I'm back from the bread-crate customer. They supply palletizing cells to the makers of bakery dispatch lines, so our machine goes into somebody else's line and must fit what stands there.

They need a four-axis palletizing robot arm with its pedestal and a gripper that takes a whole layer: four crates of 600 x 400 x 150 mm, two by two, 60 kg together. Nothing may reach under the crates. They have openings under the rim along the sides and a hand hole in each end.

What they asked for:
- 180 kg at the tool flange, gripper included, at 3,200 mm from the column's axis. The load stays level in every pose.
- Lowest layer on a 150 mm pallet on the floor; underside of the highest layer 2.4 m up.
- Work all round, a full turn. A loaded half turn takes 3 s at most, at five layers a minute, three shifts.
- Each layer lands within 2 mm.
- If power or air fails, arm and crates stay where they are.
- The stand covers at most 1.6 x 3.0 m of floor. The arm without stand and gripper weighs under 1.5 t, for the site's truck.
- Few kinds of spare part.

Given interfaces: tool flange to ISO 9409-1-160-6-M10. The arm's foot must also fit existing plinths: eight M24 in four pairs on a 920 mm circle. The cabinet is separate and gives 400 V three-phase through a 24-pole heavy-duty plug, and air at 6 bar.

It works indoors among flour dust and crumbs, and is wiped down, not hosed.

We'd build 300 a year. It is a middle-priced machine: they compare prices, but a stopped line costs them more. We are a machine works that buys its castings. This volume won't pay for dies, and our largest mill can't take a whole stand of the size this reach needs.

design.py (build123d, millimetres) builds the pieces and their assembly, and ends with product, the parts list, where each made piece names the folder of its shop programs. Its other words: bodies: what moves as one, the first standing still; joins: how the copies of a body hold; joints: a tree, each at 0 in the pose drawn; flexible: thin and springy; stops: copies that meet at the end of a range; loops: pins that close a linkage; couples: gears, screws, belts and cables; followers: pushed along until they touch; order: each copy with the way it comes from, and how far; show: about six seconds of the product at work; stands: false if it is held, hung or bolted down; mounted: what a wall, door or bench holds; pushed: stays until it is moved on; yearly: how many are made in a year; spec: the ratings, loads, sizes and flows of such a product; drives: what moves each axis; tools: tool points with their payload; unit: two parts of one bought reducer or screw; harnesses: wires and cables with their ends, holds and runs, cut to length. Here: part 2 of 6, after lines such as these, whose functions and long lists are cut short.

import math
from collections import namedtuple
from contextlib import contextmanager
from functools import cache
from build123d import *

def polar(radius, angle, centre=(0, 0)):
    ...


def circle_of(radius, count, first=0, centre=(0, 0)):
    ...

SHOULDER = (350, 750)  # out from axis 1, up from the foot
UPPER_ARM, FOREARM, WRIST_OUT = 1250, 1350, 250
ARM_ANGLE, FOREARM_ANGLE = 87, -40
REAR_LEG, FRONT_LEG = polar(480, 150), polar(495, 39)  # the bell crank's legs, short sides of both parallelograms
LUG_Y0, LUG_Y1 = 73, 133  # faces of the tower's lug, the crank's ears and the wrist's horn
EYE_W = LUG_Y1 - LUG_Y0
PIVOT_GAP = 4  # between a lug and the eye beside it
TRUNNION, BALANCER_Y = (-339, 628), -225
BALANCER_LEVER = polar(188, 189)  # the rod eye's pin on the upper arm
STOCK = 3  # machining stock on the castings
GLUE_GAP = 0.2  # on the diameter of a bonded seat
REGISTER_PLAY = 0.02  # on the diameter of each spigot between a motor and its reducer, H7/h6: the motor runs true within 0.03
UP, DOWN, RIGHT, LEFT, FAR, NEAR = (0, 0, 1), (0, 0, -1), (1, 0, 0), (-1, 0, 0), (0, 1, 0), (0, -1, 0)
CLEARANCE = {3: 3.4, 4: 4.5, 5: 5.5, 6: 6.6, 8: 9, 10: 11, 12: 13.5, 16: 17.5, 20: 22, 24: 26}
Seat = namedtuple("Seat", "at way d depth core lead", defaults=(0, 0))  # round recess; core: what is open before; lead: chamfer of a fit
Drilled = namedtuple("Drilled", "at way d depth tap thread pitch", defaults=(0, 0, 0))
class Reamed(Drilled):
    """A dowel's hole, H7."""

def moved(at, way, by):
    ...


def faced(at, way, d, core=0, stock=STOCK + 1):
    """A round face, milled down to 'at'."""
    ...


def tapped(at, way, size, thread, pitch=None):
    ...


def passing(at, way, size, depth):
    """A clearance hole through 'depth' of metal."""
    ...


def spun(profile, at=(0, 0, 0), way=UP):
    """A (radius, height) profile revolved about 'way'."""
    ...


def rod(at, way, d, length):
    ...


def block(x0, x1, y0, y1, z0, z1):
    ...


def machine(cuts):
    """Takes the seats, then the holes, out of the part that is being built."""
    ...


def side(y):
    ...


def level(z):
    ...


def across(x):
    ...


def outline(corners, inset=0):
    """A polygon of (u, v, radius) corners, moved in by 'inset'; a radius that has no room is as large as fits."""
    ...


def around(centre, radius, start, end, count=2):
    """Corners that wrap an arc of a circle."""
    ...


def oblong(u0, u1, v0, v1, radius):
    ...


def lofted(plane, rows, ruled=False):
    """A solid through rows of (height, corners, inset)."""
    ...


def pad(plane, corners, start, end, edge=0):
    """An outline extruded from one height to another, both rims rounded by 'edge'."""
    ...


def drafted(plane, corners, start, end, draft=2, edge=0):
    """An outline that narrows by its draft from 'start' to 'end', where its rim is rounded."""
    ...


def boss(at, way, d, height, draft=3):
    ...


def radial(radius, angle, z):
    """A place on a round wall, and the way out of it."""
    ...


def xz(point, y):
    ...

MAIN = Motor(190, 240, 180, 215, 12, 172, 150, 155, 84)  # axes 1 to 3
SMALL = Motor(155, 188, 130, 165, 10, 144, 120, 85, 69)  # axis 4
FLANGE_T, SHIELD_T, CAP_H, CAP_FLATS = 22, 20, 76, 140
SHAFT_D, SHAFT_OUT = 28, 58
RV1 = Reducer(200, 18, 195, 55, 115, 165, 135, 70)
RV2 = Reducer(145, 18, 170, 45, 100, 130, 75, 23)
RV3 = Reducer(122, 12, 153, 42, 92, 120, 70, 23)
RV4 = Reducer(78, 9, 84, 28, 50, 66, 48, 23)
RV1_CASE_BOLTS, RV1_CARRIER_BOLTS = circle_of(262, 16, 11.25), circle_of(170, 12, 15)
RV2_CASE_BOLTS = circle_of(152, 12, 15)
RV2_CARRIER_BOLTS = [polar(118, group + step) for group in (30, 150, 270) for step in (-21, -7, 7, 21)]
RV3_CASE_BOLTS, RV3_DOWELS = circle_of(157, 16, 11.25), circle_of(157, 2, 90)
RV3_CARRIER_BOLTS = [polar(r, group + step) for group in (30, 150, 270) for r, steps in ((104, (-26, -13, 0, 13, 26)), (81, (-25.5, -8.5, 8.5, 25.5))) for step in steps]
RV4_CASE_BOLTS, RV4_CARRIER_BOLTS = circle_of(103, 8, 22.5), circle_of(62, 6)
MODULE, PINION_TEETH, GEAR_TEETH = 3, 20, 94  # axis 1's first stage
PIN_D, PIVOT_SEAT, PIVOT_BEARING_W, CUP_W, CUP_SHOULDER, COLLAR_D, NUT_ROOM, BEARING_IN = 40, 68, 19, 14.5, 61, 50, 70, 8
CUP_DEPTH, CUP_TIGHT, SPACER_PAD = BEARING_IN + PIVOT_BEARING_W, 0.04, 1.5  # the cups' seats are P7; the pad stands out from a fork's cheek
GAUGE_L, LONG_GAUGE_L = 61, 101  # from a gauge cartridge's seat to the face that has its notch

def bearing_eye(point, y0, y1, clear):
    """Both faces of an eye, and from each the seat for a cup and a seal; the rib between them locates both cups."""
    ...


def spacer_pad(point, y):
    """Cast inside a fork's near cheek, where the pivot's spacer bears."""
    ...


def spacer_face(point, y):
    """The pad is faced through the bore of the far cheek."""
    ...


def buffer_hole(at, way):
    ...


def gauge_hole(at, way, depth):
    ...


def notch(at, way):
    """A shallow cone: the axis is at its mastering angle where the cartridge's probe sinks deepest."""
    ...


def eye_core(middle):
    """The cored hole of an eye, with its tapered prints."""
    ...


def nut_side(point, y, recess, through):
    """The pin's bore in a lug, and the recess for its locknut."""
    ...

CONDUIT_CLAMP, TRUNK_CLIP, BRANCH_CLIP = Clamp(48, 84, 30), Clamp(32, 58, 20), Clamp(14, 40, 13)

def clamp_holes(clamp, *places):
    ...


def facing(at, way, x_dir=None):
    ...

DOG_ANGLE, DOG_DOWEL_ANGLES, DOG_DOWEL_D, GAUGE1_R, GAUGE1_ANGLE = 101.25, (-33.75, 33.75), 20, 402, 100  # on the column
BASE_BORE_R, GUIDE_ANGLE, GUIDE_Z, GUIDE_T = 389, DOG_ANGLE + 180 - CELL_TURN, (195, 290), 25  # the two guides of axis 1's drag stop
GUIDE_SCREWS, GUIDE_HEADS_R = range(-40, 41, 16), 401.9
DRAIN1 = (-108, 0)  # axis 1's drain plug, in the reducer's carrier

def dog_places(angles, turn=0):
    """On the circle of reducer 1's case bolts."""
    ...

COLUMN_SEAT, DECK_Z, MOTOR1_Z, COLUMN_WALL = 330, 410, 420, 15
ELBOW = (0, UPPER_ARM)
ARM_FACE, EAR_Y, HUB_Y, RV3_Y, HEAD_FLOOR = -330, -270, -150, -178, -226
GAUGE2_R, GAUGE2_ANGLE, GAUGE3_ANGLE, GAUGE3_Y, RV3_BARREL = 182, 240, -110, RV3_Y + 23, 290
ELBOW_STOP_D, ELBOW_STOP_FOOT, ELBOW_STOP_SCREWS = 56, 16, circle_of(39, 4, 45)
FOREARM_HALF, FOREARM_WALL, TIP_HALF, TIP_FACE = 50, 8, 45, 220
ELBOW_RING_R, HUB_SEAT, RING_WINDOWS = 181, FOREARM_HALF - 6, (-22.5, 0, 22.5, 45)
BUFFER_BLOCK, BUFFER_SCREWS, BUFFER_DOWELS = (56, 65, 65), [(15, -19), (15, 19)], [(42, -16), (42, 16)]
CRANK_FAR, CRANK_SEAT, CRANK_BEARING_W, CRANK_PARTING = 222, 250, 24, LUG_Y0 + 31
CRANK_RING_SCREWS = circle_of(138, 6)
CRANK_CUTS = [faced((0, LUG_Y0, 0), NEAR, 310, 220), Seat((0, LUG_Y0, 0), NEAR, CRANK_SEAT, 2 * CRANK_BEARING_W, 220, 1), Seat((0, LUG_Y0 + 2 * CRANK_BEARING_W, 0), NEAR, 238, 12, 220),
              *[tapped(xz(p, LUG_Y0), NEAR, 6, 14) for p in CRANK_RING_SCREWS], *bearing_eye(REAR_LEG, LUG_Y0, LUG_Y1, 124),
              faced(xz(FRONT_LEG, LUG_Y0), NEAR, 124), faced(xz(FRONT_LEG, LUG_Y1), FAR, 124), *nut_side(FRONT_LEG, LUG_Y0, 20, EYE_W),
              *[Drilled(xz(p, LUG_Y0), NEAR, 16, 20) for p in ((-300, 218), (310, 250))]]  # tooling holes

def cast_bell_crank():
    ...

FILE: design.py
def make_bell_crank():
    with BuildPart() as crank:
        add(cast_bell_crank())
        machine(CRANK_CUTS)
    return crank.part


# ---------------------------------------------------------------- rear link: z runs from pin to pin, y = 0 is its middle
LINK_HALF, FORK_HALF = 63, EYE_W / 2 + PIVOT_GAP
LINK_ENDS = [(0, 0), ELBOW]
LINK_SIDE = [*around((0, 0), 54, 200, 400, 3), (8, 84, 60), (-104, 440, 1100), (-104, 810, 1100), (8, 1166, 60), *around(ELBOW, 54, -40, 160, 3), (-200, 850, 1200), (-200, 400, 1200)]
LINK_FLUTE = [(-48, 52, 16), (-12, 84, 16), (-120, 438, 1100), (-120, 812, 1100), (-12, 1166, 16), (-48, 1198, 16), (-184, 848, 1200), (-184, 402, 1200)]
LINK_GROOVE = [(-116, 240, 14), (-70, 256, 14), (-124, 438, 900), (-124, 812, 900), (-70, 994, 14), (-116, 1010, 14), (-173, 848, 900), (-173, 402, 900)]
FORK_SLOT = [(-110, -90, 10), (90, -90, 10), (90, 225, 10), (-86, 225, 10), (-48, 80, 40), (-110, 62, 10)]
LINK_CUTS = [cut for p in LINK_ENDS for cut in (
    faced(xz(p, -LINK_HALF), NEAR, 112), *nut_side(p, -LINK_HALF, 14, LINK_HALF - FORK_HALF), faced(xz(p, LINK_HALF), FAR, 112),
    Seat(xz(p, LINK_HALF), FAR, COLLAR_D, LINK_HALF - FORK_HALF + 2, 0, 1), spacer_face(p, -FORK_HALF))]


def link_skin():
    with BuildPart() as skin:
        for s, way in ((-1, NEAR), (1, FAR)):
            add(drafted(side, LINK_SIDE, 0, s * (LINK_HALF - 3), 2, 8))
            add([boss(xz(p, s * 40), way, 94, LINK_HALF + STOCK - 40) for p in LINK_ENDS])
            add(drafted(side, LINK_FLUTE, s * LINK_HALF, s * 48, 6), mode=Mode.SUBTRACT)
            add(drafted(side, LINK_GROOVE, s * 49, s * 7, 4, 6), mode=Mode.SUBTRACT)
    return skin.part


def fork_cores():
    slots = FORK_SLOT, [(x, UPPER_ARM - z, r) for x, z, r in FORK_SLOT]
    return [lofted(side, [(-FORK_HALF - SPACER_PAD, slot, 1), (0, slot, 0), (FORK_HALF, slot, 1)], True) - spacer_pad(p, -FORK_HALF) for slot, p in zip(slots, LINK_ENDS)]


@cache
def cast_rear_link():
    with BuildPart() as link:
        add(link_skin())
        add(fork_cores(), mode=Mode.SUBTRACT)
    return link.part


def make_rear_link():
    with BuildPart() as link:
        add(cast_rear_link())
        machine(LINK_CUTS)
    return link.part


# ---------------------------------------------------------------- upper rod: a tube bonded into two cast eyes
ROD_D, ROD_WALL, SOCKET_FROM, SOCKET_TO = 55, 4, 62, 135
EYE_CUTS = [*bearing_eye((0, 0), -EYE_W / 2, EYE_W / 2, 112), faced((SOCKET_TO, 0, 0), RIGHT, 80), Seat((SOCKET_TO, 0, 0), RIGHT, ROD_D + GLUE_GAP, SOCKET_TO - SOCKET_FROM, 0, 1)]


def rod_eye_skin():
    with BuildPart() as skin:
        add([boss((0, 0, 0), way, 98, EYE_W / 2 + STOCK) for way in (NEAR, FAR)])
        add(spun([(0, 30), (28, 30), (29, 52), (33, 64), (35, SOCKET_TO - 10), (35, SOCKET_TO + 10), (0, SOCKET_TO + 10)], way=RIGHT))
        for s in (-1, 1):
            split(bisect_by=Plane((SOCKET_TO + STOCK, 0, 0), z_dir=(*polar(1, 2 * s), 0)), keep=Keep.BOTTOM)
    return skin.part


@cache
def cast_rod_eye():
    with BuildPart() as eye:
        add(rod_eye_skin())
        add(eye_core((0, 0, 0)), mode=Mode.SUBTRACT)
    return eye.part


def make_rod_eye():
    with BuildPart() as eye:
        add(cast_rod_eye())
        machine(EYE_CUTS)
    return eye.part


# ---------------------------------------------------------------- wrist housing: its origin is the forearm's pivot
AXIS4 = (WRIST_OUT, 0)
BOWL_R, BOWL_FLOOR, MOTOR4_Z, CHEEK_IN, CHEEK_OUT, RIM_Z = 140, -102, -66, TIP_HALF + PIVOT_GAP, 108, 66
MOTOR4_TURN = -70
ADAPTER_T = 8
RV4_Z = BOWL_FLOOR - ADAPTER_T - 65
TOOL_FACE = RV4_Z - 30
WRIST_CLIP = facing((WRIST_OUT + 20, -BOWL_R - 5, -48), NEAR, DOWN)
HOSE_PAD_X, HOSE_PAD_SCREWS = WRIST_OUT + BOWL_R + 6, [(-14, -30), (14, -30)]
GAUGE4_R, DRUM_SCREWS = 122, circle_of(126, 4, 45)
GAUGE4 = gauge_hole((WRIST_OUT - GAUGE4_R, 0, RV4_Z + 4 + LONG_GAUGE_L), UP, 34)
WRIST_PLAN = [(-80, -96, 10), *around(AXIS4, BOWL_R, -97, 15, 2), (362, 120, 70), (-80, 96, 10)]
CHEEK_ROOT = [(94, -CHEEK_IN - 8, 20), (126, -109, 30)]  # the near cheek takes the pin's thrust, and runs on to the bowl's floor
WRIST_ROOM = [(-120, -CHEEK_IN - 8, 4), *CHEEK_ROOT, *around(AXIS4, BOWL_R - 13, -97, 15, 2), (352, 108, 57), (84, 102, 20), (66, CHEEK_IN + 8, 14), (-120, CHEEK_IN + 8, 4)]
WRIST_ROWS = [(BOWL_FLOOR - STOCK, 3), (-50, 1), (10, -2), (RIM_Z, -10), (130, -4), (200, 12), (290, 20)]  # z, inset
WRIST_SIDE = [*around((0, 0), 58, 130, 280), (70, -48, 40), (112, -130, 4), (440, -130, 4), (440, 280, 4), (345, 280, 4), (240, 50, 60), (30, 58, 20)]
HORN_SIDE = [*around((0, 0), 60, 150, 280), (74, -52, 40), (104, -99, 16), (322, -99, 24), (376, 70, 200), (360, 225, 60), *around(FRONT_LEG, 56, -70, 112), (190, 268, 700), (16, 122, 400)]
HORN_WINDOW = [(52, 68, 22), (215, 64, 30), (312, 236, 28), (240, 232, 90), (140, 166, 400)]
HORN_RECESS = [(6, 56, 24), (110, 46, 30), (120, -78, 10), (326, -78, 10), (352, 60, 200), (334, 300, 34), (198, 244, 600), (70, 140, 300)]
WRIST_CUTS = [faced((*AXIS4, BOWL_FLOOR), DOWN, 400, 180), Seat((*AXIS4, BOWL_FLOOR), DOWN, 190, MOTOR4_Z - BOWL_FLOOR, 180, 1), *[tapped((WRIST_OUT + u, v, BOWL_FLOOR), DOWN, 8, 22) for u, v in RV4_CASE_BOLTS],
              faced((0, -CHEEK_OUT, 0), NEAR, 104, stock=12), *nut_side((0, 0), -CHEEK_OUT, 20, CHEEK_OUT - CHEEK_IN),
              faced((0, CHEEK_OUT, 0), FAR, 70, stock=24), Seat((0, CHEEK_OUT, 0), FAR, COLLAR_D, CHEEK_OUT - CHEEK_IN + 2, 0, 1), spacer_face((0, 0), -CHEEK_IN),
              *[tapped((WRIST_OUT + u, v, BOWL_FLOOR), DOWN, 6, 15) for u, v in DRUM_SCREWS],
              faced(xz(FRONT_LEG, LUG_Y0), NEAR, 100), faced(xz(FRONT_LEG, LUG_Y1), FAR, 124), *nut_side(FRONT_LEG, LUG_Y0, 20, EYE_W)]
WRIST_JIG = [*clamp_holes(BRANCH_CLIP, WRIST_CLIP), *[tapped((HOSE_PAD_X, y, z), RIGHT, 6, 14) for y, z in HOSE_PAD_SCREWS], GAUGE4]

@cache
def cast_wrist_housing():
    above_rim = [(-200, RIM_Z, 2), (10, RIM_Z, 110), (LUG_Y0 + 4, 215, 200), (LUG_Y0 + 8, 400, 2), (-200, 400, 2)]
    slot = [(98, 4, 18), (215, -34, 42), (250, 6, 34), (228, 44, 26), (98, 44, 18)]
    rim = [(-20, -84, 38), (30, -98, 60), (110, -120, 65), (235, -140, 66), (335, -112, 66), (385, -45, 74), (388, 16, 112), (366, 58, 180), (366, 98, 275)]
    with BuildPart() as frame:
        add(pad(side, HORN_SIDE, LUG_Y0 + 2, LUG_Y1 - 3, 11))
        add([drafted(side, HORN_RECESS, LUG_Y0 - 2, LUG_Y0 + 31, 8), lofted(side, [(y, HORN_WINDOW, inset) for y, inset in ((103, -6), (107, -2), (117, 1), (127, -2), (131, -6))], True)], mode=Mode.SUBTRACT)
    with BuildPart() as wrist:
        add(lofted(level, [(z, WRIST_PLAN, inset) for z, inset in WRIST_ROWS]))
        add(pad(side, WRIST_SIDE, -200, 200), mode=Mode.INTERSECT)
        add(pad(across, above_rim, -100, 500), mode=Mode.SUBTRACT)
        add(lofted(level, [(z + 1, WRIST_ROOM, inset) for z, inset in WRIST_ROWS]) & block(-200, 500, -200, 200, MOTOR4_Z - 4, 400), mode=Mode.SUBTRACT)
        add(frame.part)
        path = Edge.make_spline([Vector(p) for p in rim])
        sweep(Face(Wire.make_circle(17, Plane(path @ 0, z_dir=path % 0))), path)
        add([pad(side, slot, -200, -60), pad(side, oblong(140, 250, -30, 10, 18), 60, 200)], mode=Mode.SUBTRACT)
        add([rod(xz(FRONT_LEG, LUG_Y0 - STOCK), FAR, 88, EYE_W + 2 * STOCK), spacer_pad((0, 0), -CHEEK_IN),
             *[rod((0, s * y, 0), (0, s, 0), 96, CHEEK_OUT + STOCK - y) for s, y in ((-1, CHEEK_IN + SPACER_PAD), (1, CHEEK_IN))]])
        add([pad(level, oblong(-30, 30, -14, 14, 6), -12, 0).moved(WRIST_CLIP), pad(across, oblong(-26, 26, -44, -16, 6), HOSE_PAD_X - 12, HOSE_PAD_X)])
        add([rod((*AXIS4, -130), UP, 182, 80), rod(xz(FRONT_LEG, LUG_Y0 - 10), FAR, PIN_D - 8, EYE_W + 20)], mode=Mode.SUBTRACT)
        add(spun([(0, -130), (16, -130), (16, 0), (21, 0), (21, CHEEK_OUT + 4), (31, CHEEK_OUT + 4), (31, 140), (0, 140)], way=FAR), mode=Mode.SUBTRACT)  # the pin's cored hole
    return wrist.part


def make_wrist_housing():
    with BuildPart() as wrist:
        add(cast_wrist_housing())
        machine(WRIST_CUTS + WRIST_JIG)
    return wrist.part


# ---------------------------------------------------------------- turned, flat and standard shapes
PLAY = 0.02  # a side, off a shaft or spigot that slides into its seat
SPIGOT_PLAY = 0.06  # the same for the large spigots in milled seats
TIGHT = 0.02  # on the diameter of a light press fit; ground seats that drive have twice as much, turned ones three times or more
GROOVE_WIDTH = {2: 2.65, 4: 5.3}  # by an O-ring's cord


def turned(profile, cuts=(), grooves=()):
    """Grooves are (root diameter, from, to)."""
    with BuildPart() as piece:
        with BuildSketch(Plane.XZ):
            Polygon(*profile, align=None)
            for root, z0, z1 in grooves:
                with Locations((root / 2, z0)):
                    Rectangle(root, z1 - z0, align=Align.MIN, mode=Mode.SUBTRACT)
        revolve(axis=Axis.Z)
        machine(cuts)
    return piece.part


def stepped(outside, bore=(), lead=0.5):
    """A profile from (diameter, from, to) steps outside and inside; each corner that stands out has a lead-in chamfer."""
    inside = [(d / 2, z) for d, *ends in bore for z in ends] or [(0, outside[0][1]), (0, outside[-1][2])]
    corners = [Vector(d / 2, z) for d, *ends in outside for z in ends] + [Vector(p) for p in inside[::-1]]
    profile = []
    for before, p, after in zip(corners[-1:] + corners, corners, corners[1:] + corners[:1]):
        stands_out = (p - before).cross(after - p).Z > 0 and p.X > 0 and min((p - before).length, (after - p).length) > 2.5 * lead
        profile += [p + (q - p).normalized() * lead for q in (before, after)] if stands_out else [p]
    return [(round(p.X, 4), round(p.Y, 4)) for p in profile]


def ring_profile(bore, outside, width, lead=0.5):
    return stepped([(outside, 0, width)], [(bore, 0, width)], lead)


def make_ring(bore, outside, width):
    return turned(ring_profile(bore, outside, width))


def make_inner_ring(bore, outside, width):
    return make_ring(bore, bore + 0.36 * (outside - bore), width)


def make_outer_ring(bore, outside, width):
    """With its rolling elements."""
    return make_ring(bore + 0.36 * (outside - bore) + 0.06, outside, width)


def make_lip_seal(bore, outside, width):
    """Its lip is drawn free, inside the shaft's diameter."""
    r, big = bore / 2, outside / 2
    return turned([(r + 1, 0), (big, 0), (big, width), (big - 1.5, width), (big - 1.5, 2), (r + 2.5, 2), (r + 2, width - 1), (r - 1, width - 2)])


def make_o_ring(bore, cord):
    with BuildPart() as ring:
        Torus((bore + cord) / 2, cord / 2)
    return ring.part


def ring_groove(spigot, cord, middle):
    """Squeezes an O-ring by a quarter, and is four fifths full."""
    return spigot - 1.5 * cord, middle - GROOVE_WIDTH[cord] / 2, middle + GROOVE_WIDTH[cord] / 2


def face_groove(bore, z, way):
    """The same in a face, for a cord of 2."""
    return spun([(bore / 2, 1), (bore / 2, -1.5), (bore / 2 + GROOVE_WIDTH[2], -1.5), (bore / 2 + GROOVE_WIDTH[2], 1)], (0, 0, z), way)


def undercut(size, pitch, z0):
    """Lets a thread run home to its shoulder."""
    return size - 1.5 * pitch, z0, z0 + 4


def flat(corners, thickness, holes=(), cuts=()):
    """A plate on z = 0, with (diameter, places) holes."""
    with BuildPart() as plate:
        with BuildSketch():
            add(Face(outline(corners)))
            for d, places in holes:
                with Locations(*places):
                    Circle(d / 2, mode=Mode.SUBTRACT)
        extrude(amount=thickness, dir=UP)
        machine(cuts)
    return plate.part


def disc(outside, thickness, holes=(), ears=()):
    with BuildPart() as plate:
        with BuildSketch():
            Circle(outside / 2)
            for mode, circles in ((Mode.ADD, ears), (Mode.SUBTRACT, holes)):
                for d, places in circles:
                    with Locations(*places):
                        Circle(d / 2, mode=mode)
        extrude(amount=thickness)
    return plate.part


Rolled = namedtuple("Rolled", "radius thickness height angle holes hole_d", defaults=((), 7))  # holes: (degrees round, height)


def rolled(strip):
    with BuildPart() as shell:
        with BuildSketch(Plane.XZ):
            with Locations((strip.radius, 0)):
                Rectangle(strip.thickness, strip.height, align=Align.MIN)
        revolve(axis=Axis.Z, revolution_arc=strip.angle)
        for angle, z in strip.holes:
            add(rod(*radial(strip.radius - 2, angle, z), strip.hole_d, 8), mode=Mode.SUBTRACT)
    return shell.part


CAP_HEAD = {3: (5.5, 2.5), 4: (7, 3), 5: (8.5, 4), 6: (10, 5), 8: (13, 6), 10: (16, 8), 12: (18, 10), 16: (24, 14), 20: (30, 17)}  # head, key
BUTTON_HEAD = {5: (9.5, 2.75, 3), 6: (10.5, 3.3, 4)}  # head, height, key
HEX_HEAD = {16: (24, 10), 20: (30, 12.5), 24: (36, 15)}  # flats, height


def hexagon(flats, z0, z1, mode=Mode.ADD):
    add(Solid.extrude(Face(Wire.make_polygon([(*p, z0) for p in circle_of(flats / math.sqrt(3), 6)])), (0, 0, z1 - z0)), mode=mode)


def shank(size, length):
    return [(0, -length), (size / 2 - 0.5, -length), (size / 2, 0.5 - length), (size / 2, 0)]


def make_cap_screw(size, length):
    head, key = CAP_HEAD[size]
    with BuildPart() as screw:
        add(spun([*shank(size, length), (head / 2, 0), (head / 2, 0.9 * size), (head / 2 - 0.1 * size, size), (0, size)]))
        hexagon(key, 0.45 * size, size, Mode.SUBTRACT)
    return screw.part


def make_button_screw(size, length):
    head, height, key = BUTTON_HEAD[size]
    with BuildPart() as screw:
        add(spun([*shank(size, length), (head / 2, 0), (head / 2, 0.5), (0.42 * head, 0.6 * height), (0.26 * head, height), (0, height)]))
        hexagon(key, 1, height, Mode.SUBTRACT)
    return screw.part


def make_hex_bolt(size, length, head=None):
    flats, height = head or HEX_HEAD[size]
    with BuildPart() as bolt:
        add(spun([*shank(size, length), (0, 0)]))
        hexagon(flats, 0, height)
    return bolt.part


def make_socket_plug(size, length, head):
    with BuildPart() as plug:
        add(spun([*shank(size, length), (head / 2, 0), (head / 2, 3), (0, 3)]))
        hexagon(size / 2, -2, 3, Mode.SUBTRACT)
    return plug.part


def make_taper_plug(size, length):
    with BuildPart() as plug:
        add(spun([*shank(size, length), (0, 0)]))
        hexagon(size / 2, -length / 2, 0, Mode.SUBTRACT)
    return plug.part


def make_nut(size, flats, height, collar=0):
    with BuildPart() as nut:
        hexagon(flats, 0, height)
        if collar:
            add(spun([(0, height), (0.47 * flats, height), (0.4 * flats, height + collar), (0, height + collar)]))
        Hole(size / 2)
    return nut.part


DIAMOND_LAND, DIAMOND_PLAY = 3, {10: 0.08, 16: 0.13, 20: 0.12}  # the play is on the diameter, by the pin's size


def make_diamond_pin(d, length):
    """The end that stands out bears on two lands, and leaves room along x for the scatter of the holes' distance."""
    seat = length / 2 - 1
    flank = [(DIAMOND_LAND / 2, -d / 2), (0.4 * d, 0), (DIAMOND_LAND / 2, d / 2)]
    with BuildPart() as pin:
        add(turned(stepped([(d + TIGHT, 0, seat), (d - DIAMOND_PLAY[d], seat, length)])))
        with BuildSketch(level(seat)):
            Circle(d)
            Polygon(*flank, *[(-x, -y) for x, y in flank], align=None, mode=Mode.SUBTRACT)
        extrude(amount=length, mode=Mode.SUBTRACT)
    return pin.part


def make_blanking_plug(hole, rim):
    return turned(stepped([(hole + 0.4, -8, 0), (hole + 2 * rim, 0, 2)]))


def make_studded(size, length, d, height):
    """A round bought part on a threaded stud."""
    return turned([*shank(size, length), (d / 2, 0), (d / 2, height - 2), (d / 2 - 2, height), (0, height)])


# ---------------------------------------------------------------- servo motors: z = 0 is the flange's face
FRONT_BEARING, REAR_BEARING, SHAFT_SEAL = (35, 72, 17), (25, 52, 15), (35, 62, 7)
REGISTER, BRAKE_H, KEY_Z, KEY_L, KEY_W, KEYWAY_TO = 4, 42, -40, 28, 8, SHAFT_D / 2 + 3.3
CAP_SCREWS, BRAKE_SCREWS, RESOLVER_SCREWS = circle_of(68, 4, 67.5), circle_of(48, 3, 90), circle_of(31, 2)
SOCKET_H, SOCKET_MOUTH, POWER_BELOW, SIGNAL_Z = 21, 27, 17, 50
LEAD_R, LEAD_D = 52, 10  # the way through shield and brake for the leads of brake and thermistor
BRAKE_PILOT, RESOLVER_PILOT = 44, 40  # the shield centres the brake, and the brake the resolver
WAVE_SPRING, WAVES, WAVE_ROOM, WAVE_PRESS = (41, 51, 0.5), 4, 2.5, 0.2  # the rear bearing slides in its seat, and the spring holds both bearings at 200 N
STATOR_Z, EARTH_ANGLE, EARTH_POCKET, LUG_T = FLANGE_T + 21, -22.5, (14, 10), 0.8  # the earth screw lies in a pocket of the housing's rear face
BRAKE_DISCS = {MAIN: [(5, 10), (13, 18)], SMALL: [(5, 10)]}
BRAKE_TAPS = [tapped((*p, BRAKE_H), UP, 3, 8) for p in RESOLVER_SCREWS]


def tie_screws(motor):
    return circle_of(motor.ties, 4, 22.5)


def flange_screws(motor):
    return circle_of(motor.circle / 2, 4, 45)


def octagon(flats):
    return circle_of(flats / 2 / math.cos(math.pi / 8), 8, 22.5)


def trimmed(profile, corners, cuts, grooves=()):
    """A turned piece with flats milled round it."""
    with BuildPart() as piece:
        add(turned(profile, grooves=grooves))
        with BuildSketch():
            Polygon(*corners, align=None)
        extrude(amount=200, both=True, mode=Mode.INTERSECT)
        machine(cuts)
    return piece.part


def motor_flange(motor):
    top = FLANGE_T + REGISTER
    profile = stepped([(motor.spigot - REGISTER_PLAY, -4, 0), (motor.corner, 0, FLANGE_T), (motor.bore - 0.2, FLANGE_T, top)], [(SHAFT_SEAL[1], -4, top - FRONT_BEARING[2]), (FRONT_BEARING[1] - TIGHT, top - FRONT_BEARING[2], top)])
    cuts = [*[passing((*p, FLANGE_T), UP, motor.screw, FLANGE_T) for p in flange_screws(motor)], *[tapped((*p, FLANGE_T), UP, 6, 14) for p in tie_screws(motor)]]
    return profile, circle_of(motor.square / math.sqrt(2), 4, 45), cuts, [ring_groove(motor.spigot, 2, -GROOVE_WIDTH[2] / 2)]


def motor_shield(motor):
    seat = REAR_BEARING[2] - REGISTER + WAVE_ROOM
    profile = stepped([(motor.bore - 0.2, -REGISTER, 0), (motor.flats + 10, 0, SHIELD_T)], [(REAR_BEARING[1] + PLAY, -REGISTER, seat), (BRAKE_PILOT, seat, SHIELD_T)])
    cuts = [*[cut for p in tie_screws(motor) for cut in (Seat((*p, SHIELD_T), UP, 11, 7, 6), passing((*p, SHIELD_T), UP, 6, SHIELD_T))],
            *[tapped((*p, SHIELD_T), UP, 5, 14) for p in CAP_SCREWS + BRAKE_SCREWS], Drilled((LEAD_R, 0, SHIELD_T), UP, LEAD_D, SHIELD_T + REGISTER + 0.5)]
    return profile, octagon(motor.flats), cuts


CAP_CUTS = [faced((0, 0, 0), DOWN, 180), *[cut for p in CAP_SCREWS for cut in (Seat((*p, CAP_H), UP, 10, 28, 5), passing((*p, 0), DOWN, 5, CAP_H - 28))],
            faced((CAP_FLATS / 2, 0, SIGNAL_Z), RIGHT, 34), tapped((CAP_FLATS / 2, 0, SIGNAL_Z), RIGHT, 16, 16, 1.5)]


def cap_skin():
    with BuildPart() as cap:
        add(drafted(level, [(*p, 10) for p in octagon(CAP_FLATS + 6)], -STOCK, CAP_H, 1.2, 4))
        add(boss((0, 0, CAP_H), UP, 26, 10))
    return cap.part


def cap_core():
    return spun([(0, -35), (57, -35), (60, -STOCK), (58, CAP_H - 12), (54, CAP_H - 8), (9, CAP_H - 8), (6, CAP_H + 2), (0, CAP_H + 2)])


def cast_motor_cap():
    with BuildPart() as cap:
        add(cap_skin())
        add(cap_core(), mode=Mode.SUBTRACT)
    return cap.part


def make_motor_flange(motor):
    return trimmed(*motor_flange(motor))


def make_motor_shield(motor):
    return trimmed(*motor_shield(motor))


def make_motor_cap():
    with BuildPart() as cap:
        add(cast_motor_cap())
        machine(CAP_CUTS)
    return cap.part


def earth_seat(motor):
    return *polar(motor.bore / 2 + 5, EARTH_ANGLE), motor.length - EARTH_POCKET[1]


def earth_cuts(motor):
    return [faced(earth_seat(motor), UP, EARTH_POCKET[0], stock=EARTH_POCKET[1]), tapped(earth_seat(motor), UP, 4, 9)]


def housing_cuts(motor):
    return [tapped((motor.flats / 2, 0, motor.length - POWER_BELOW), RIGHT, 16, 16, 1.5)]


def make_motor_housing(motor, stock=0):
    with BuildPart() as housing:
        with BuildSketch():
            Polygon(*octagon(motor.flats), align=None)
            Circle(motor.bore / 2 - stock, mode=Mode.SUBTRACT)
            with Locations(*tie_screws(motor)):
                Circle(3.5, mode=Mode.SUBTRACT)
        extrude(amount=motor.length)
        machine(earth_cuts(motor) + housing_cuts(motor))
    return housing.part


def shaft_steps(motor):
    front, rear = FLANGE_T + REGISTER, FLANGE_T + motor.length - REGISTER
    back = FLANGE_T + motor.length + SHIELD_T
    return [(SHAFT_D + 2 * TIGHT, -SHAFT_OUT, -4), (FRONT_BEARING[0] + 0.01, -4, front), (40 + 2 * TIGHT, front, rear), (REAR_BEARING[0] + 0.01, rear, back + 2),
            (22 + 2 * TIGHT, back + 2, back + BRAKE_H + 2), (17 + TIGHT, back + BRAKE_H + 2, back + BRAKE_H + 24)]


def shaft_profile(motor):
    return stepped(shaft_steps(motor))


def make_motor_shaft(motor):
    with BuildPart() as shaft:
        add(turned(shaft_profile(motor)))
        with BuildSketch(across(SHAFT_D / 2 - 4)):  # keyway to DIN 6885
            with Locations((0, KEY_Z)):
                SlotOverall(KEY_L, KEY_W, rotation=90)
        extrude(amount=6, mode=Mode.SUBTRACT)
    return shaft.part


def make_key():
    with BuildPart() as key:
        with BuildSketch(across(SHAFT_D / 2 - 4)):
            SlotOverall(KEY_L, KEY_W + TIGHT, rotation=90)
        extrude(amount=7)
    return key.part


def make_stator(motor):
    """Twelve wound teeth in a laminated ring."""
    stack, outer, inner = motor.length - 46, motor.bore / 2 - 0.05, 0.3 * motor.bore + 1
    with BuildPart() as stator:
        with BuildSketch():
            Circle(outer)
            Circle(inner, mode=Mode.SUBTRACT)
            with PolarLocations(inner + 6, 12, 15):
                Rectangle(20, 3, mode=Mode.SUBTRACT)
        extrude(amount=stack)
        with BuildSketch(level(-14)):
            with PolarLocations((inner + outer) / 2 - 3, 12):
                RectangleRounded(outer - inner - 10, 0.13 * motor.bore, 4)
        extrude(amount=stack + 28)
    return stator.part


def make_wave_spring():
    bore, outside, thickness = WAVE_SPRING
    swing = (WAVE_ROOM - thickness) / 2
    rims = [Edge.make_spline([Vector(*polar(d / 2, angle), swing + (swing + WAVE_PRESS) * math.cos(math.radians(WAVES * angle))) for angle in range(0, 360, 15)], periodic=True) for d in (bore, outside)]
    with BuildPart() as spring:
        add(Solid.extrude(Face.make_surface_from_curves(*rims), (0, 0, thickness)))
    return spring.part


def make_rotor(motor):
    return make_ring(40, 0.6 * motor.bore, motor.length - 46)


def disc_steps(motor, small, large, start, end, gap=0):
    heights = [start, *[z for z0, z1 in BRAKE_DISCS[motor] for z in (z0 + gap, z1 - gap)], end]
    return [((small, large)[k % 2], *heights[k:k + 2]) for k in range(len(heights) - 1)]


def make_brake_magnet(motor):
    profile = stepped([(BRAKE_PILOT - REGISTER_PLAY, -4, 0), (110, 0, BRAKE_H)], [(30, -4, 1), *disc_steps(motor, RESOLVER_PILOT, 82, 1, BRAKE_H)])
    return turned(profile, [*[passing((*p, BRAKE_H), UP, 5, BRAKE_H) for p in BRAKE_SCREWS], *BRAKE_TAPS, Drilled((LEAD_R, 0, BRAKE_H), UP, LEAD_D + 3, BRAKE_H)])


def make_brake_disc(motor):
    return turned(stepped(disc_steps(motor, 36, 80, 2, 24, 0.2), [(22, 2, 24)]))


def make_resolver_stator():
    return turned(stepped([(RESOLVER_PILOT - REGISTER_PLAY, -3, 0), (72, 0, 3), (52, 3, 22)], [(33, -3, 22)]), [passing((*p, 3), UP, 3, 3) for p in RESOLVER_SCREWS])


def make_angled_socket():
    with BuildPart() as socket:
        add(spun([*shank(16, 10), (15, 0), (15, SOCKET_H + 10), (11, SOCKET_H + 14), (0, SOCKET_H + 14)]))
        add(rod((0, 0, SOCKET_H), RIGHT, 25, SOCKET_MOUTH))
        add(rod((SOCKET_MOUTH, 0, SOCKET_H), LEFT, 21, 12), mode=Mode.SUBTRACT)
        add(rod((0, 0, SOCKET_H), RIGHT, 17, SOCKET_MOUTH - 1))
    return socket.part


# ---------------------------------------------------------------- cycloidal reducers, bought with bolt patterns to order
ECCENTRIC, INPUT_D, SUN_D = 1.5, 44, 138
RV1_FLANGE, RV3_FLANGE, RV4_FLANGE = (135, 180), (82, 128), (43, 65)
SUN_TOP, SUN_FLANGE, GEAR_W, SUN_SCREWS = 211, 192, 24, circle_of(86, 6)
CASE_CUTS = {RV1: [passing((*p, RV1_FLANGE[1]), UP, 16, 45) for p in RV1_CASE_BOLTS], RV2: [tapped((*p, RV2.length), UP, 16, 24) for p in RV2_CASE_BOLTS],
             RV3: [passing((*p, RV3_FLANGE[1]), UP, 12, 46) for p in RV3_CASE_BOLTS], RV4: [passing((*p, RV4_FLANGE[1]), UP, 8, 22) for p in RV4_CASE_BOLTS]}
CARRIER_CUTS = {RV1: [tapped((*p, 0), DOWN, 16, 34) for p in RV1_CARRIER_BOLTS], RV2: [passing((*p, RV2.back), UP, 16, RV2.back) for p in RV2_CARRIER_BOLTS],
                RV3: [tapped((*p, 0), DOWN, 10, 24) for p in RV3_CARRIER_BOLTS], RV4: [tapped((*p, 0), DOWN, 10, 19) for p in RV4_CARRIER_BOLTS]}
CASE_CUTS[RV1] += [Reamed((*p, RV1_FLANGE[0]), DOWN, DOG_DOWEL_D, 22) for p in dog_places(DOG_DOWEL_ANGLES, DOG_ANGLE)]
CASE_CUTS[RV3] += [Reamed((*p, RV3_FLANGE[1]), UP, 16, 20) for p in RV3_DOWELS]
# Axis 2 is mastered with the upper arm upright, axis 3 with the forearm square to it
CASE_CUTS[RV2].append(notch((*polar(GAUGE2_R, -GAUGE2_ANGLE), 8), DOWN))
CASE_CUTS[RV3].append(notch(*radial(RV3_BARREL / 2, -GAUGE3_ANGLE - 90, GAUGE3_Y - RV3_Y)))
# Axes 1 and 4 drain through their carriers; on axis 1 a cross hole also empties the room over the output seal
DRAINS = {RV1: Drilled((*DRAIN1, 0), DOWN, 14.5, RV1.discs_from, 16, 14, 1.5), RV4: Drilled((0, 0, 0), DOWN, 9, RV4.discs_from, 10, 10, 1)}
CARRIER_CUTS[RV1] += [DRAINS[RV1], Drilled((-RV1.carrier, 0, 21), LEFT, 8, RV1.carrier + DRAIN1[0])]
CARRIER_CUTS[RV4].append(DRAINS[RV4])
SUN_BEARING, RV3_BORE = (130, 165, 18), 2 * (RV3.carrier + RV3.gap)
SUN_FOOT = RV1.back - SUN_BEARING[2]  # sun and centre gear stand on this bearing, in the carrier
CASE_STEPS = {RV1: ([(480, 8, RV1_FLANGE[0]), (570, *RV1_FLANGE), (479.96, RV1_FLANGE[1], 195)], [(436, 8, 195)]),
              RV2: ([(395, 8, 164), (340 - REGISTER_PLAY, 164, 170)], [(326, 8, 140), (270, 140, 170)]),
              RV3: ([(RV3_BARREL, 8, RV3_FLANGE[0]), (342, *RV3_FLANGE), (279.96, RV3_FLANGE[1], 153)], [(RV3_BORE, 8, 153)]),
              RV4: ([(190, 8, RV4_FLANGE[0]), (222, *RV4_FLANGE), (180 - REGISTER_PLAY, RV4_FLANGE[1], 84)], [(174, 8, 84)])}
CASE_RINGS = {RV1: (480, 4, 187), RV4: (180, 2, 75)}  # O-rings: spigot, cord, height
RV2_RINGS = (200, 275)  # bores of the O-rings inside and outside the carrier's bolts; the case has the larger one, inside its bolts


def posts(rv, grow=0):
    """The three posts that tie the carrier's plates together through the discs."""
    inner, spread = max(0.66 * rv.carrier, rv.hollow + 20) - grow, 27 + grow / 2
    section = Face(Wire.make_polygon([(r, 0, z) for r, z in ((inner, -1), (rv.carrier - 4 + grow, -1), (rv.carrier - 4 + grow, rv.discs_to - rv.discs_from + 1), (inner, rv.discs_to - rv.discs_from + 1))]))
    return [Solid.revolve(section, 2 * spread, Axis.Z).rotate(Axis.Z, angle - spread) for angle in (30, 150, 270)]


def crank_places(rv):
    return circle_of(rv.cranks, 3, 90)


def make_reducer_case(rv):
    with BuildPart() as case:
        add(turned(stepped(*CASE_STEPS[rv], 1), CASE_CUTS[rv], [ring_groove(*CASE_RINGS[rv])] if rv in CASE_RINGS else ()))
        if rv is RV2:
            add(face_groove(RV2_RINGS[1], rv.length, UP), mode=Mode.SUBTRACT)
    return case.part


def make_main_bearing(rv):
    return make_ring(2 * rv.carrier, 2 * (rv.carrier + rv.gap), rv.gap)


def make_output_seal(rv):
    return make_lip_seal(2 * rv.carrier, 2 * (rv.carrier + rv.gap), 8)


def make_reducer_carrier(rv):
    with BuildPart() as carrier:
        add(spun(stepped([(2 * (rv.carrier - PLAY), 0, rv.discs_from)], [(2 * rv.hollow, 0, rv.discs_from)] if rv is RV1 else (), 1)))
        add(spun(stepped([(2 * (rv.carrier - PLAY), rv.discs_to, rv.back)], [(2 * rv.hollow, rv.discs_to, rv.back)])))
        with Locations((0, 0, rv.discs_from)):
            add(posts(rv))
        add([rod((*p, rv.discs_from - 8), UP, rv.carrier / 5, rv.length) for p in crank_places(rv)], mode=Mode.SUBTRACT)
        if rv is RV2:
            add([face_groove(bore, 0, DOWN) for bore in RV2_RINGS], mode=Mode.SUBTRACT)
        if rv is RV1:
            add(rod((0, 0, SUN_FOOT), UP, SUN_BEARING[1], SUN_BEARING[2]), mode=Mode.SUBTRACT)
        machine(CARRIER_CUTS[rv])
    return carrier.part


def disc_width(rv):
    return (rv.discs_to - rv.discs_from) / 2 - 1


def make_cycloid_disc(rv):
    with BuildPart() as wheel:
        add(disc(2 * (rv.carrier + rv.gap - ECCENTRIC) - 0.4, disc_width(rv), [(2 * rv.hollow + 6, [(0, 0)]), (rv.carrier / 3, crank_places(rv))]))
        add(posts(rv, 4), mode=Mode.SUBTRACT)
    return wheel.part


def make_crankshaft(rv):
    """Two opposed eccentrics and the planet gear."""
    with BuildPart() as crank:
        add(rod((0, 0, rv.discs_from - 8), UP, rv.carrier / 5, rv.back - rv.discs_from + 12))
        for k, s in enumerate((1, -1)):
            add(rod((s * ECCENTRIC, 0, rv.discs_from + 0.5 + k * (disc_width(rv) + 1)), UP, rv.carrier / 3, disc_width(rv)))
        add(rod((0, 0, rv.back + 2), UP, 2 * rv.cranks - (SUN_D if rv is RV1 else INPUT_D) - 1, 14))
    return crank.part


def make_input_gear(rv, motor_face):
    """Keyed on the motor's shaft. The long one of axis 3 is waisted, so that it finds its place between the planet gears."""
    start, hub, end = min(rv.back - 4, motor_face - SHAFT_OUT - 6), motor_face - SHAFT_OUT - 12, motor_face - 4
    outside = [(INPUT_D, start, start + 24), (26, start + 24, hub), (INPUT_D, hub, end)] if rv is RV3 else [(INPUT_D, start, end)]
    with BuildPart() as gear:
        add(turned(stepped(outside, [(0, start, motor_face - SHAFT_OUT - 2), (SHAFT_D, motor_face - SHAFT_OUT - 2, end)])))
        add(block(0, KEYWAY_TO, -KEY_W / 2, KEY_W / 2, motor_face - SHAFT_OUT, motor_face), mode=Mode.SUBTRACT)
    return gear.part


SUN_CUTS = [tapped((*p, SUN_TOP), UP, 8, 14) for p in SUN_SCREWS]


def make_sun_gear():
    return turned(stepped([(SUN_BEARING[0] - 2 * PLAY, SUN_FOOT, RV1.back), (SUN_D, RV1.back, SUN_TOP - 14), (SUN_FLANGE - REGISTER_PLAY, SUN_TOP - 14, SUN_TOP)], [(122, SUN_FOOT, SUN_TOP)]), SUN_CUTS)


# ---------------------------------------------------------------- axis 1's spur stage and cable tube
BACKLASH, CENTRE_BEARING, TUBE_Z, TUBE_BORE = 0.1, (120, 150, 16), 130, 108
PINION_Z = (-SHAFT_OUT - 2, -SHAFT_OUT + GEAR_W)
PINION_PROFILE = stepped([(MODULE * (PINION_TEETH + 2), *PINION_Z), (INPUT_D, PINION_Z[1], -4)], [(SHAFT_D, PINION_Z[0], -4)])
GEAR_COLLAR = 6  # it centres the gear on the reducer's input, and is bored in one chucking with the bearing's seat
GEAR_PROFILE = stepped([(SUN_FLANGE + 20, -GEAR_COLLAR, 0), (MODULE * (GEAR_TEETH + 2), 0, GEAR_W)],
                       [(SUN_FLANGE, -GEAR_COLLAR, 0), (CENTRE_BEARING[1], 0, CENTRE_BEARING[2] + 1), (142, CENTRE_BEARING[2] + 1, GEAR_W)])
GEAR_CUTS = [cut for p in SUN_SCREWS for cut in (Seat((*p, GEAR_W), UP, 14, 10, 9), passing((*p, GEAR_W), UP, 8, GEAR_W))]
TUBE_RING, TUBE_RING_Z, TUBE_TOP = (116, 128, 2.4), DECK_Z + 2, DECK_Z + 11  # the tube hangs on a retaining ring that lies on the deck
TUBE_PROFILE = stepped([(CENTRE_BEARING[0] + TIGHT, 0, TUBE_TOP - TUBE_Z)], [(TUBE_BORE, 0, TUBE_TOP - TUBE_Z)], 1)
TUBE_GROOVE = (TUBE_RING[0], TUBE_RING_Z - TUBE_Z, TUBE_RING_Z - TUBE_Z + 2.5)


def tooth_outline(teeth):
    """Involute teeth of 20 degrees, the first on +x."""
    pitch, pressure = MODULE * teeth / 2, math.radians(20)
    base, root, tip = pitch * math.cos(pressure), pitch - 1.25 * MODULE, pitch + MODULE + 0.2
    involute = lambda r: math.tan(math.acos(base / r)) - math.acos(base / r)
    half = lambda r: math.degrees((math.pi * MODULE / 2 - BACKLASH) / 2 / pitch + involute(pitch) - involute(max(r, base)))
    radii = [max(base, root) + (tip - max(base, root)) * (k / 4) ** 1.5 for k in range(5)]
    edges = []
    for k in range(teeth):
        middle = 360 * k / teeth
        flanks = [[Vector(polar(r, middle + s * half(r))) for r in radii] for s in (-1, 1)]
        edges += [*map(Edge.make_spline, flanks), Edge.make_line(flanks[0][-1], flanks[1][-1]), Edge.make_line(polar(root, middle + half(root)), polar(root, middle + 360 / teeth - half(root)))]
        if root < base:
            edges += [Edge.make_line(polar(root, middle + s * half(root)), polar(base, middle + s * half(base))) for s in (-1, 1)]
    return Face(Wire.combine(edges)[0])


def spur_gear(profile, teeth, cuts=()):
    with BuildPart() as gear:
        add(turned(profile, cuts))
        extrude(tooth_outline(teeth).moved(Pos(0, 0, -100)), 200, UP, mode=Mode.INTERSECT)
    return gear.part

def make_pinion():
    with BuildPart() as pinion:
        add(spur_gear(PINION_PROFILE, PINION_TEETH))
        add(block(0, KEYWAY_TO, -KEY_W / 2, KEY_W / 2, -100, 0), mode=Mode.SUBTRACT)
    return pinion.part


def make_centre_gear():
    return spur_gear(GEAR_PROFILE, GEAR_TEETH, GEAR_CUTS)


def make_cable_tube():
    return turned(TUBE_PROFILE, grooves=[TUBE_GROOVE])


def make_tube_ring():
    with BuildPart() as ring:
        add(make_ring(*TUBE_RING))
        add(block(0, TUBE_RING[1], -4, 4, -1, 4), mode=Mode.SUBTRACT)
    return ring.part


def make_grommet(bore):
    return turned(stepped([(bore + 10, -5, 0), (bore + 0.6, 0, 14)], [(bore - 10, -5, 14)], 1.5))


# ---------------------------------------------------------------- elbow hub, motor plate, crank ring: their z is the robot's y
CRANK_BEARING, HUB_FLANGE, HUB_END, MOTOR3_Y = (200, CRANK_SEAT, CRANK_BEARING_W), FOREARM_HALF + 14, LUG_Y0 + 2 * CRANK_BEARING_W, 152
PLATE_SCREWS, CRANK_RING_T, PRESSURE_RING_T = circle_of(76, 8), 4, 8
# The hub reaches through the forearm into the reducer's bore, and carries the motor plate on its other end. With an O-ring on each
# of these spigots and one on the motor's, it closes axis 3's oil room. With the forearm level, one plug is on top and one below
HUB_NOSE, HUB_FLOOR, HUB_TAIL, HUB_PLUG_Z = RV3_Y + RV3.length - 13, FOREARM_HALF - 8, HUB_END + 8, FOREARM_HALF + 7
HUB_RINGS = {-1: (RV3_BORE, 2, HUB_NOSE + 6), 1: (MAIN.spigot, 2, HUB_END + 4)}
HUB_PROFILE = stepped([(RV3_BORE - REGISTER_PLAY, HUB_NOSE, HUB_SEAT - 6), (280 - 2 * SPIGOT_PLAY, HUB_SEAT - 6, HUB_SEAT), (342, HUB_SEAT, HUB_FLANGE), (214, HUB_FLANGE, LUG_Y0),
                       (CRANK_BEARING[0], LUG_Y0, HUB_END), (MAIN.spigot - REGISTER_PLAY, HUB_END, HUB_TAIL)], [(250, HUB_NOSE, HUB_FLOOR), (126, HUB_FLOOR, HUB_FLANGE), (130, HUB_FLANGE, HUB_TAIL)], 1)
HUB_CUTS = [*[tapped((*p, HUB_FLANGE), UP, 12, HUB_FLANGE - HUB_SEAT + 4) for p in RV3_CASE_BOLTS], *[tapped((*p, HUB_TAIL), UP, 8, 18) for p in PLATE_SCREWS]]
HUB_PLUGS = [Drilled(*radial(171, angle, HUB_PLUG_Z), 7, 56, 8, 10, 1) for angle in (90, 270)]
HUB_JIG = [*[Drilled((*polar(118, angle), HUB_FLOOR), DOWN, 10, HUB_PLUG_Z - HUB_FLOOR) for angle in (90, 270)], *HUB_PLUGS]
PLATE_RIM = HUB_END + 0.2  # the plate seats on the hub's end alone, under its screws; its rim stands clear and only keeps the crank's bearings on
PLATE_PROFILE = stepped([(214, PLATE_RIM, HUB_END + 2), (234, HUB_END + 2, 135), (244, 135, MOTOR3_Y)], [(MAIN.spigot, PLATE_RIM, HUB_TAIL), (76, HUB_TAIL, MOTOR3_Y - 5), (MAIN.spigot, MOTOR3_Y - 5, MOTOR3_Y)])
PLATE_CUTS = [*[tapped((*p, MOTOR3_Y), UP, 12, 21) for p in flange_screws(MAIN)], *[cut for p in PLATE_SCREWS for cut in (Seat((*p, MOTOR3_Y - 5), UP, 14, 9, 9), passing((*p, MOTOR3_Y - 5), UP, 8, 18))]]


def make_elbow_hub():
    return turned(HUB_PROFILE, HUB_CUTS + HUB_JIG, [ring_groove(*ring) for ring in HUB_RINGS.values()])


def make_motor_plate():
    return turned(PLATE_PROFILE, PLATE_CUTS)


def make_pressure_ring():
    """Spreads the preload of reducer 2's screws over the column's wall, at about 150 MPa"""
    return disc(330, PRESSURE_RING_T, [(270, [(0, 0)]), (CLEARANCE[16], RV2_CASE_BOLTS)])


def make_crank_ring():
    return disc(294, CRANK_RING_T, [(238, [(0, 0)]), (CLEARANCE[6], CRANK_RING_SCREWS)])


# ---------------------------------------------------------------- wrist adapter, which joins motor 4 to its reducer: z = 0 is the motor's face
ADAPTER_SEAT = BOWL_FLOOR - MOTOR4_Z
ADAPTER_FOOT = ADAPTER_SEAT - ADAPTER_T
ADAPTER_PROFILE = stepped([(222, ADAPTER_FOOT, ADAPTER_SEAT), (190 - 2 * SPIGOT_PLAY, ADAPTER_SEAT, 0)], [(180, ADAPTER_FOOT, -24), (76, -24, -5), (SMALL.spigot, -5, 0)])
ADAPTER_PLUGS = circle_of(85, 2, MOTOR4_TURN + 90)  # one to fill, one to vent
ADAPTER_CUTS = [*[Drilled((*p, 0), UP, 9, 25, 10, 12, 1) for p in ADAPTER_PLUGS],
                *[tapped((*p, 0), UP, 10, 17) for p in circle_of(SMALL.circle / 2, 4, MOTOR4_TURN + 45)], *[passing((*p, ADAPTER_SEAT), UP, 8, ADAPTER_T) for p in RV4_CASE_BOLTS]]


def make_wrist_adapter():
    return turned(ADAPTER_PROFILE, ADAPTER_CUTS)


# ---------------------------------------------------------------- passive pivots: z = 0 is the near face of the eye
Pivot = namedtuple("Pivot", "width nut outside head")  # eye's width; where the nut bears, the lug begins and the pin's head ends
LINK_PIVOT = Pivot(EYE_W, EYE_W / 2 - LINK_HALF + 14, EYE_W / 2 - LINK_HALF, EYE_W / 2 + LINK_HALF)
ROD_PIVOT = Pivot(EYE_W, -PIVOT_GAP - EYE_W + 20, -PIVOT_GAP - EYE_W, EYE_W + 2)
WRIST_PIVOT = Pivot(2 * TIP_HALF, TIP_HALF - CHEEK_OUT + 20, TIP_HALF - CHEEK_OUT, TIP_HALF + CHEEK_OUT)
RACE, NUT_THREAD, PIN_THREAD_L = (27, 23.5), 30, 14.5
LOCKNUT_D, LOCKNUT_H, NUT_WASHER = 44, 11, (31, 56, 4)  # a self-locking slotted nut GUK 30x1.5, on a hardened washer of the sizes of ISO 7089
PIN_TAIL = NUT_WASHER[2] + LOCKNUT_H + 2
SPACER_PROFILE = ring_profile(PIN_D + 0.1, COLLAR_D - 2 * PLAY, BEARING_IN + PIVOT_GAP)
PIVOT_CAP_PROFILE = stepped([(88, -6, 0), (NUT_ROOM + 4 * TIGHT, 0, 4)], [(0, -6, -4), (50, -4, 4)], 1)


def pin_profile(pivot):
    shoulder = pivot.nut + 1.5
    return stepped([(NUT_THREAD, pivot.nut - PIN_TAIL, shoulder), (PIN_D - PLAY, shoulder, pivot.width - BEARING_IN), (COLLAR_D - 2 * PLAY, pivot.width - BEARING_IN, pivot.head)], (), 1)


def spanner_holes(radius, z):
    """For a face spanner."""
    return [Drilled((*p, z), UP, 6, 6) for p in circle_of(radius, 2)]


def pin_holes(pivot):
    """The pin is held by these while its nut is tightened."""
    return spanner_holes(16, pivot.head)


def distance_profile(pivot):
    """Between the cones. It is matched to the eye's rib for 0.03 of preload, so the nut clamps pin, cones and lug solid at its full 200 N m.
    Until the pin comes, its collar lies in the rib's bore, 0.5 off the axis at most."""
    width = pivot.width - 2 * CUP_DEPTH
    ends = (0, width / 4, 3 * width / 4, width)
    return stepped([(d, *ends[k:k + 2]) for k, d in enumerate((47, CUP_SHOULDER - 1, 47))], [(PIN_D + 0.1, 0, width)], 0.3)


def make_bearing_cone():
    """Its large end is at z = 0."""
    r, width = PIN_D / 2, PIVOT_BEARING_W
    return turned([(r + 0.5, 0), (RACE[0], 0), (RACE[1], width), (r + 0.5, width), (r, width - 0.5), (r, 0.5)])


def make_bearing_cup():
    """With its rollers."""
    r, width = PIVOT_SEAT / 2, PIVOT_BEARING_W
    face = width - CUP_W
    return turned([(RACE[0] + 0.01, 0), (r - 2.5, 1.5), (r - 2.5, face), (r - 0.5, face), (r, face + 0.5), (r, width - 0.5), (r - 0.5, width), (RACE[1] + 0.01, width)])


def make_pivot_pin(pivot):
    return turned(pin_profile(pivot), pin_holes(pivot))


def make_pivot_spacer():
    return turned(SPACER_PROFILE)


def make_distance_ring(pivot):
    return turned(distance_profile(pivot))


def make_pivot_cap():
    return turned(PIVOT_CAP_PROFILE)


def make_locknut():
    with BuildPart() as nut:
        add(make_ring(NUT_THREAD, LOCKNUT_D, LOCKNUT_H))
        with PolarLocations(LOCKNUT_D / 2, 4):
            Box(5, 5, 2 * LOCKNUT_H, mode=Mode.SUBTRACT)
    return nut.part


def make_upper_rod():
    with BuildPart() as tube:
        with BuildSketch():
            Circle(ROD_D / 2)
            Circle(ROD_D / 2 - ROD_WALL, mode=Mode.SUBTRACT)
        extrude(amount=FOREARM - 2 * SOCKET_FROM)
    return tube.part


# ---------------------------------------------------------------- stops, which meet their buffers just past the controller's limits
# A buffer takes about 350 J at 70 kN: a drive's peak torque (33 to 49 kN), or the loaded arm at a quarter of its top speed. The metal behind it bears twice that force.
# From higher speeds the controller brakes before the limits; after a crash, buffers and stops are renewed
ELBOW_STOP_PROFILE = stepped([(40 - 2 * PLAY, -16, 0), (100, 0, ELBOW_STOP_FOOT), (ELBOW_STOP_D, ELBOW_STOP_FOOT, 120)], (), 1)
ELBOW_STOP_JIG = [passing((*p, 0), DOWN, 12, ELBOW_STOP_FOOT) for p in ELBOW_STOP_SCREWS]
BUFFER_BLOCK_JIG = [buffer_hole((0, 0, BUFFER_BLOCK[2] / 2), LEFT), *[passing((*p, BUFFER_BLOCK[2]), UP, 16, BUFFER_BLOCK[2]) for p in BUFFER_SCREWS], *[Reamed((*p, 0), DOWN, 16, 20) for p in BUFFER_DOWELS]]
# Axis 1 makes more than one turn: a dog under the reducer's case drags a pin along the slots of two guides, and stops when the pin is at either end, in double shear
# A crash damper on each side of the dog crushes by 80 at 70 kN: 5600 J, which the loaded arm has at full reach and 105 degrees a second (3300 kg m2)
DRAG_R, DRAG_SWING, DRAG_D, DRAG_BARREL, DOG_T, GUIDE_ARC = 335, 37, 36, 70, 60, 94
DAMPER_L, DAMPER_FOOT, DAMPER_LEAN = 110, (346.5, 39.5), 24  # it lies along the chord on which the pin crushes it
DRAG_H = GUIDE_Z[1] - GUIDE_Z[0] - GUIDE_T - 0.6
DOG_BOLTS, DOG_DOWELS = dog_places((-22.5, 0, 22.5)), dog_places(DOG_DOWEL_ANGLES)
DRAG_PIN_PROFILE = stepped([(DRAG_D, -GUIDE_T, 0), (DRAG_BARREL, 0, DRAG_H), (DRAG_D, DRAG_H, DRAG_H + GUIDE_T)], (), 1)
DAMPER_SEATS = [((DAMPER_FOOT[0], s * DAMPER_FOOT[1], DOG_T / 2), (*polar(1, s * (90 + DAMPER_LEAN)), 0)) for s in (-1, 1)]
DOG_JIG = [*[buffer_hole(at, way) for at, way in DAMPER_SEATS], *[passing((*p, DOG_T), UP, 16, DOG_T) for p in DOG_BOLTS], *[Reamed((*p, DOG_T), UP, DOG_DOWEL_D, 22) for p in DOG_DOWELS]]
GUIDE_JIG = [tapped(*radial(BASE_BORE_R, angle, GUIDE_T / 2), 12, 21) for angle in GUIDE_SCREWS]


def make_elbow_stop():
    return turned(ELBOW_STOP_PROFILE, ELBOW_STOP_JIG)


def make_buffer_block():
    with BuildPart() as bar:
        Box(*BUFFER_BLOCK, align=(Align.MIN, Align.CENTER, Align.MIN))
        machine(BUFFER_BLOCK_JIG)
    return bar.part


def make_drag_pin():
    return turned(DRAG_PIN_PROFILE)


def make_drag_guide():
    with BuildPart() as guide:
        add(rolled(Rolled(296, BASE_BORE_R - 296, GUIDE_T, GUIDE_ARC)), rotation=(0, 0, -GUIDE_ARC / 2))
        with BuildSketch():
            SlotArc(Edge.make_three_point_arc(*[polar(DRAG_R, s * DRAG_SWING) for s in (-1, 0, 1)]), DRAG_D + 0.6)
        extrude(amount=GUIDE_T, mode=Mode.SUBTRACT)
        machine(GUIDE_JIG)
    return guide.part


def make_stop_dog():
    half = [(*polar(34, DAMPER_LEAN, DAMPER_FOOT), 3), (*polar(-40, DAMPER_LEAN, DAMPER_FOOT), 10), (*polar(295, 7), 10), (*polar(299, 22), 250), (*polar(285, 39), 6),
            (*polar(243, 39), 3), *[(*p, 240) for p in (polar(246.5, 29.25), polar(246.5, 9.75))]]
    return flat(half + [(x, -y, r) for x, y, r in half[::-1]], DOG_T, cuts=DOG_JIG)


def make_gauge_cartridge(reach):
    """Its spring keeps the probe 1 clear of the other link. To master the axis, a dial gauge takes the place of the cap and pushes the probe into the notch."""
    with BuildPart() as cartridge:
        add(spun([(0, 1 - reach), (2.5, 3.5 - reach), (2.5, 8 - reach), (6, 8 - reach), (6, -20), (7.5, -20), (8, -19.5), (8, 0), (10, 0), (10, 14), (9, 15), (0, 15)]))
        hexagon(22, 0, 7)
    return cartridge.part


# ---------------------------------------------------------------- tool flange, ISO 9409-1-160-6-M10: z = 0 is the tool's face
TOOL_SCREWS, TOOL_DOWEL, TOOL_PILOT, TOOL_T = circle_of(80, 6, 30), polar(80, 0), 100, RV4_Z - TOOL_FACE
TOOL_PROFILE = stepped([(198, 0, 20), (2 * GAUGE4_R + 14, 20, TOOL_T + 4)], [(TOOL_PILOT, 0, 8), (60, 8, TOOL_T), (2 * RV4.carrier, TOOL_T, TOOL_T + 4)], 1)
TOOL_CUTS = [*[tapped((*p, 0), DOWN, 10, 19) for p in TOOL_SCREWS], Seat((*TOOL_DOWEL, 0), DOWN, 10, 12, 0, 0.3),
             *[cut for p in RV4_CARRIER_BOLTS for cut in (Seat((*p, 0), DOWN, 18, 11, 11), passing((*p, 0), DOWN, 10, TOOL_T))]]
TOOL_JIG = [notch((-GAUGE4_R, 0, TOOL_T + 4), UP)]  # on a collar; axis 4 is mastered with its dowel straight ahead


def make_tool_flange():
    return turned(TOOL_PROFILE, TOOL_CUTS + TOOL_JIG)


# ---------------------------------------------------------------- counterbalance: z runs from the trunnion to the rod eye
# Oil on the rod's side works against two gas cushions: filled to 80 bar with the arm upright, it rises to 146 bar and 6100 N m with the arm level
BORE, BARREL_D, PISTON_ROD_D, YOKE_HALF, YOKE_FLAT = 63, 75, 32, 28, 152
JOURNAL_D, BUSH_D, BUSH_L, BUSH_FLANGE, END_PLAY = 34.95, 45, 40, 5, 0.2
COVER_R, COVER_T, COVER_BACK, END_PLATE_T = 148.5, 1.5, -186, 5
BARREL_Z, MANIFOLD_Z, EYE_SHANK = (26, 343), (335, 385), 76
CYLINDER_SCREWS = [(x, y) for x in (-35, 35) for y in (-34, 34)]
COVER_RODS, ACCUMULATORS, GALLERY_Z, MANIFOLD_HALF = circle_of(155, 4, 68), [(-92, 0), (92, 0)], 352, 115
LEVER_PIN = polar(math.hypot(*BALANCER_LEVER), math.degrees(math.atan2(BALANCER_LEVER[1], BALANCER_LEVER[0])) + ARM_ANGLE - 90, SHOULDER)
BALANCER_L = math.dist(LEVER_PIN, TRUNNION)
PISTON_ROD_L = 352
END_SCREWS = [(70, 32), (-70, -32)]  # in the rear plate their holes vent the cover
YOKE_PROFILE = stepped([(2 * COVER_R - 0.6, -YOKE_HALF - 6, -YOKE_HALF), (328, -YOKE_HALF, YOKE_HALF), (2 * COVER_R - 0.6, YOKE_HALF, YOKE_HALF + 6)], [(25, -YOKE_HALF - 6, BARREL_Z[0]), (BARREL_D, BARREL_Z[0], YOKE_HALF + 6)], 1)
VENT_THREAD = (27, 2, 20)  # size, pitch, depth: the back of the piston breathes into a closed chamber, and draws no room air
YOKE_CUTS = [*[tapped((*p, YOKE_HALF + 6), UP, 12, 34) for p in CYLINDER_SCREWS], *[passing((*p, YOKE_HALF), UP, 8, 2 * YOKE_HALF) for p in COVER_RODS],
             *[cut for way in (NEAR, FAR) for cut in (faced(moved((0, 0, 0), way, YOKE_FLAT), way, 140, stock=13), Seat(moved((0, 0, 0), way, YOKE_FLAT), way, BUSH_D - 2 * TIGHT, BUSH_L - 3, 0, 1))]]
BUSH_PROFILE = stepped([(BUSH_D, BUSH_FLANGE - BUSH_L, 0), (60, 0, BUSH_FLANGE)], [(35, BUSH_FLANGE - BUSH_L, BUSH_FLANGE)])
SEAL_LEAD, SEAL_LEAD_L = 1.5, 5.6  # 15 degrees, polished: in the barrel's mouth at the yoke, where the piston goes in, and on the rod's nose
BARREL_L, BARREL_R = BARREL_Z[1] - BARREL_Z[0], BARREL_D / 2 - 0.05
BARREL_PROFILE = [(BARREL_R - 0.5, 0), (BARREL_R, 0.5), (BARREL_R, BARREL_L - 0.5), (BARREL_R - 0.5, BARREL_L),
                  (BORE / 2 + 0.3, BARREL_L), (BORE / 2, BARREL_L - 0.3), (BORE / 2, SEAL_LEAD_L), (BORE / 2 + SEAL_LEAD, 0)]
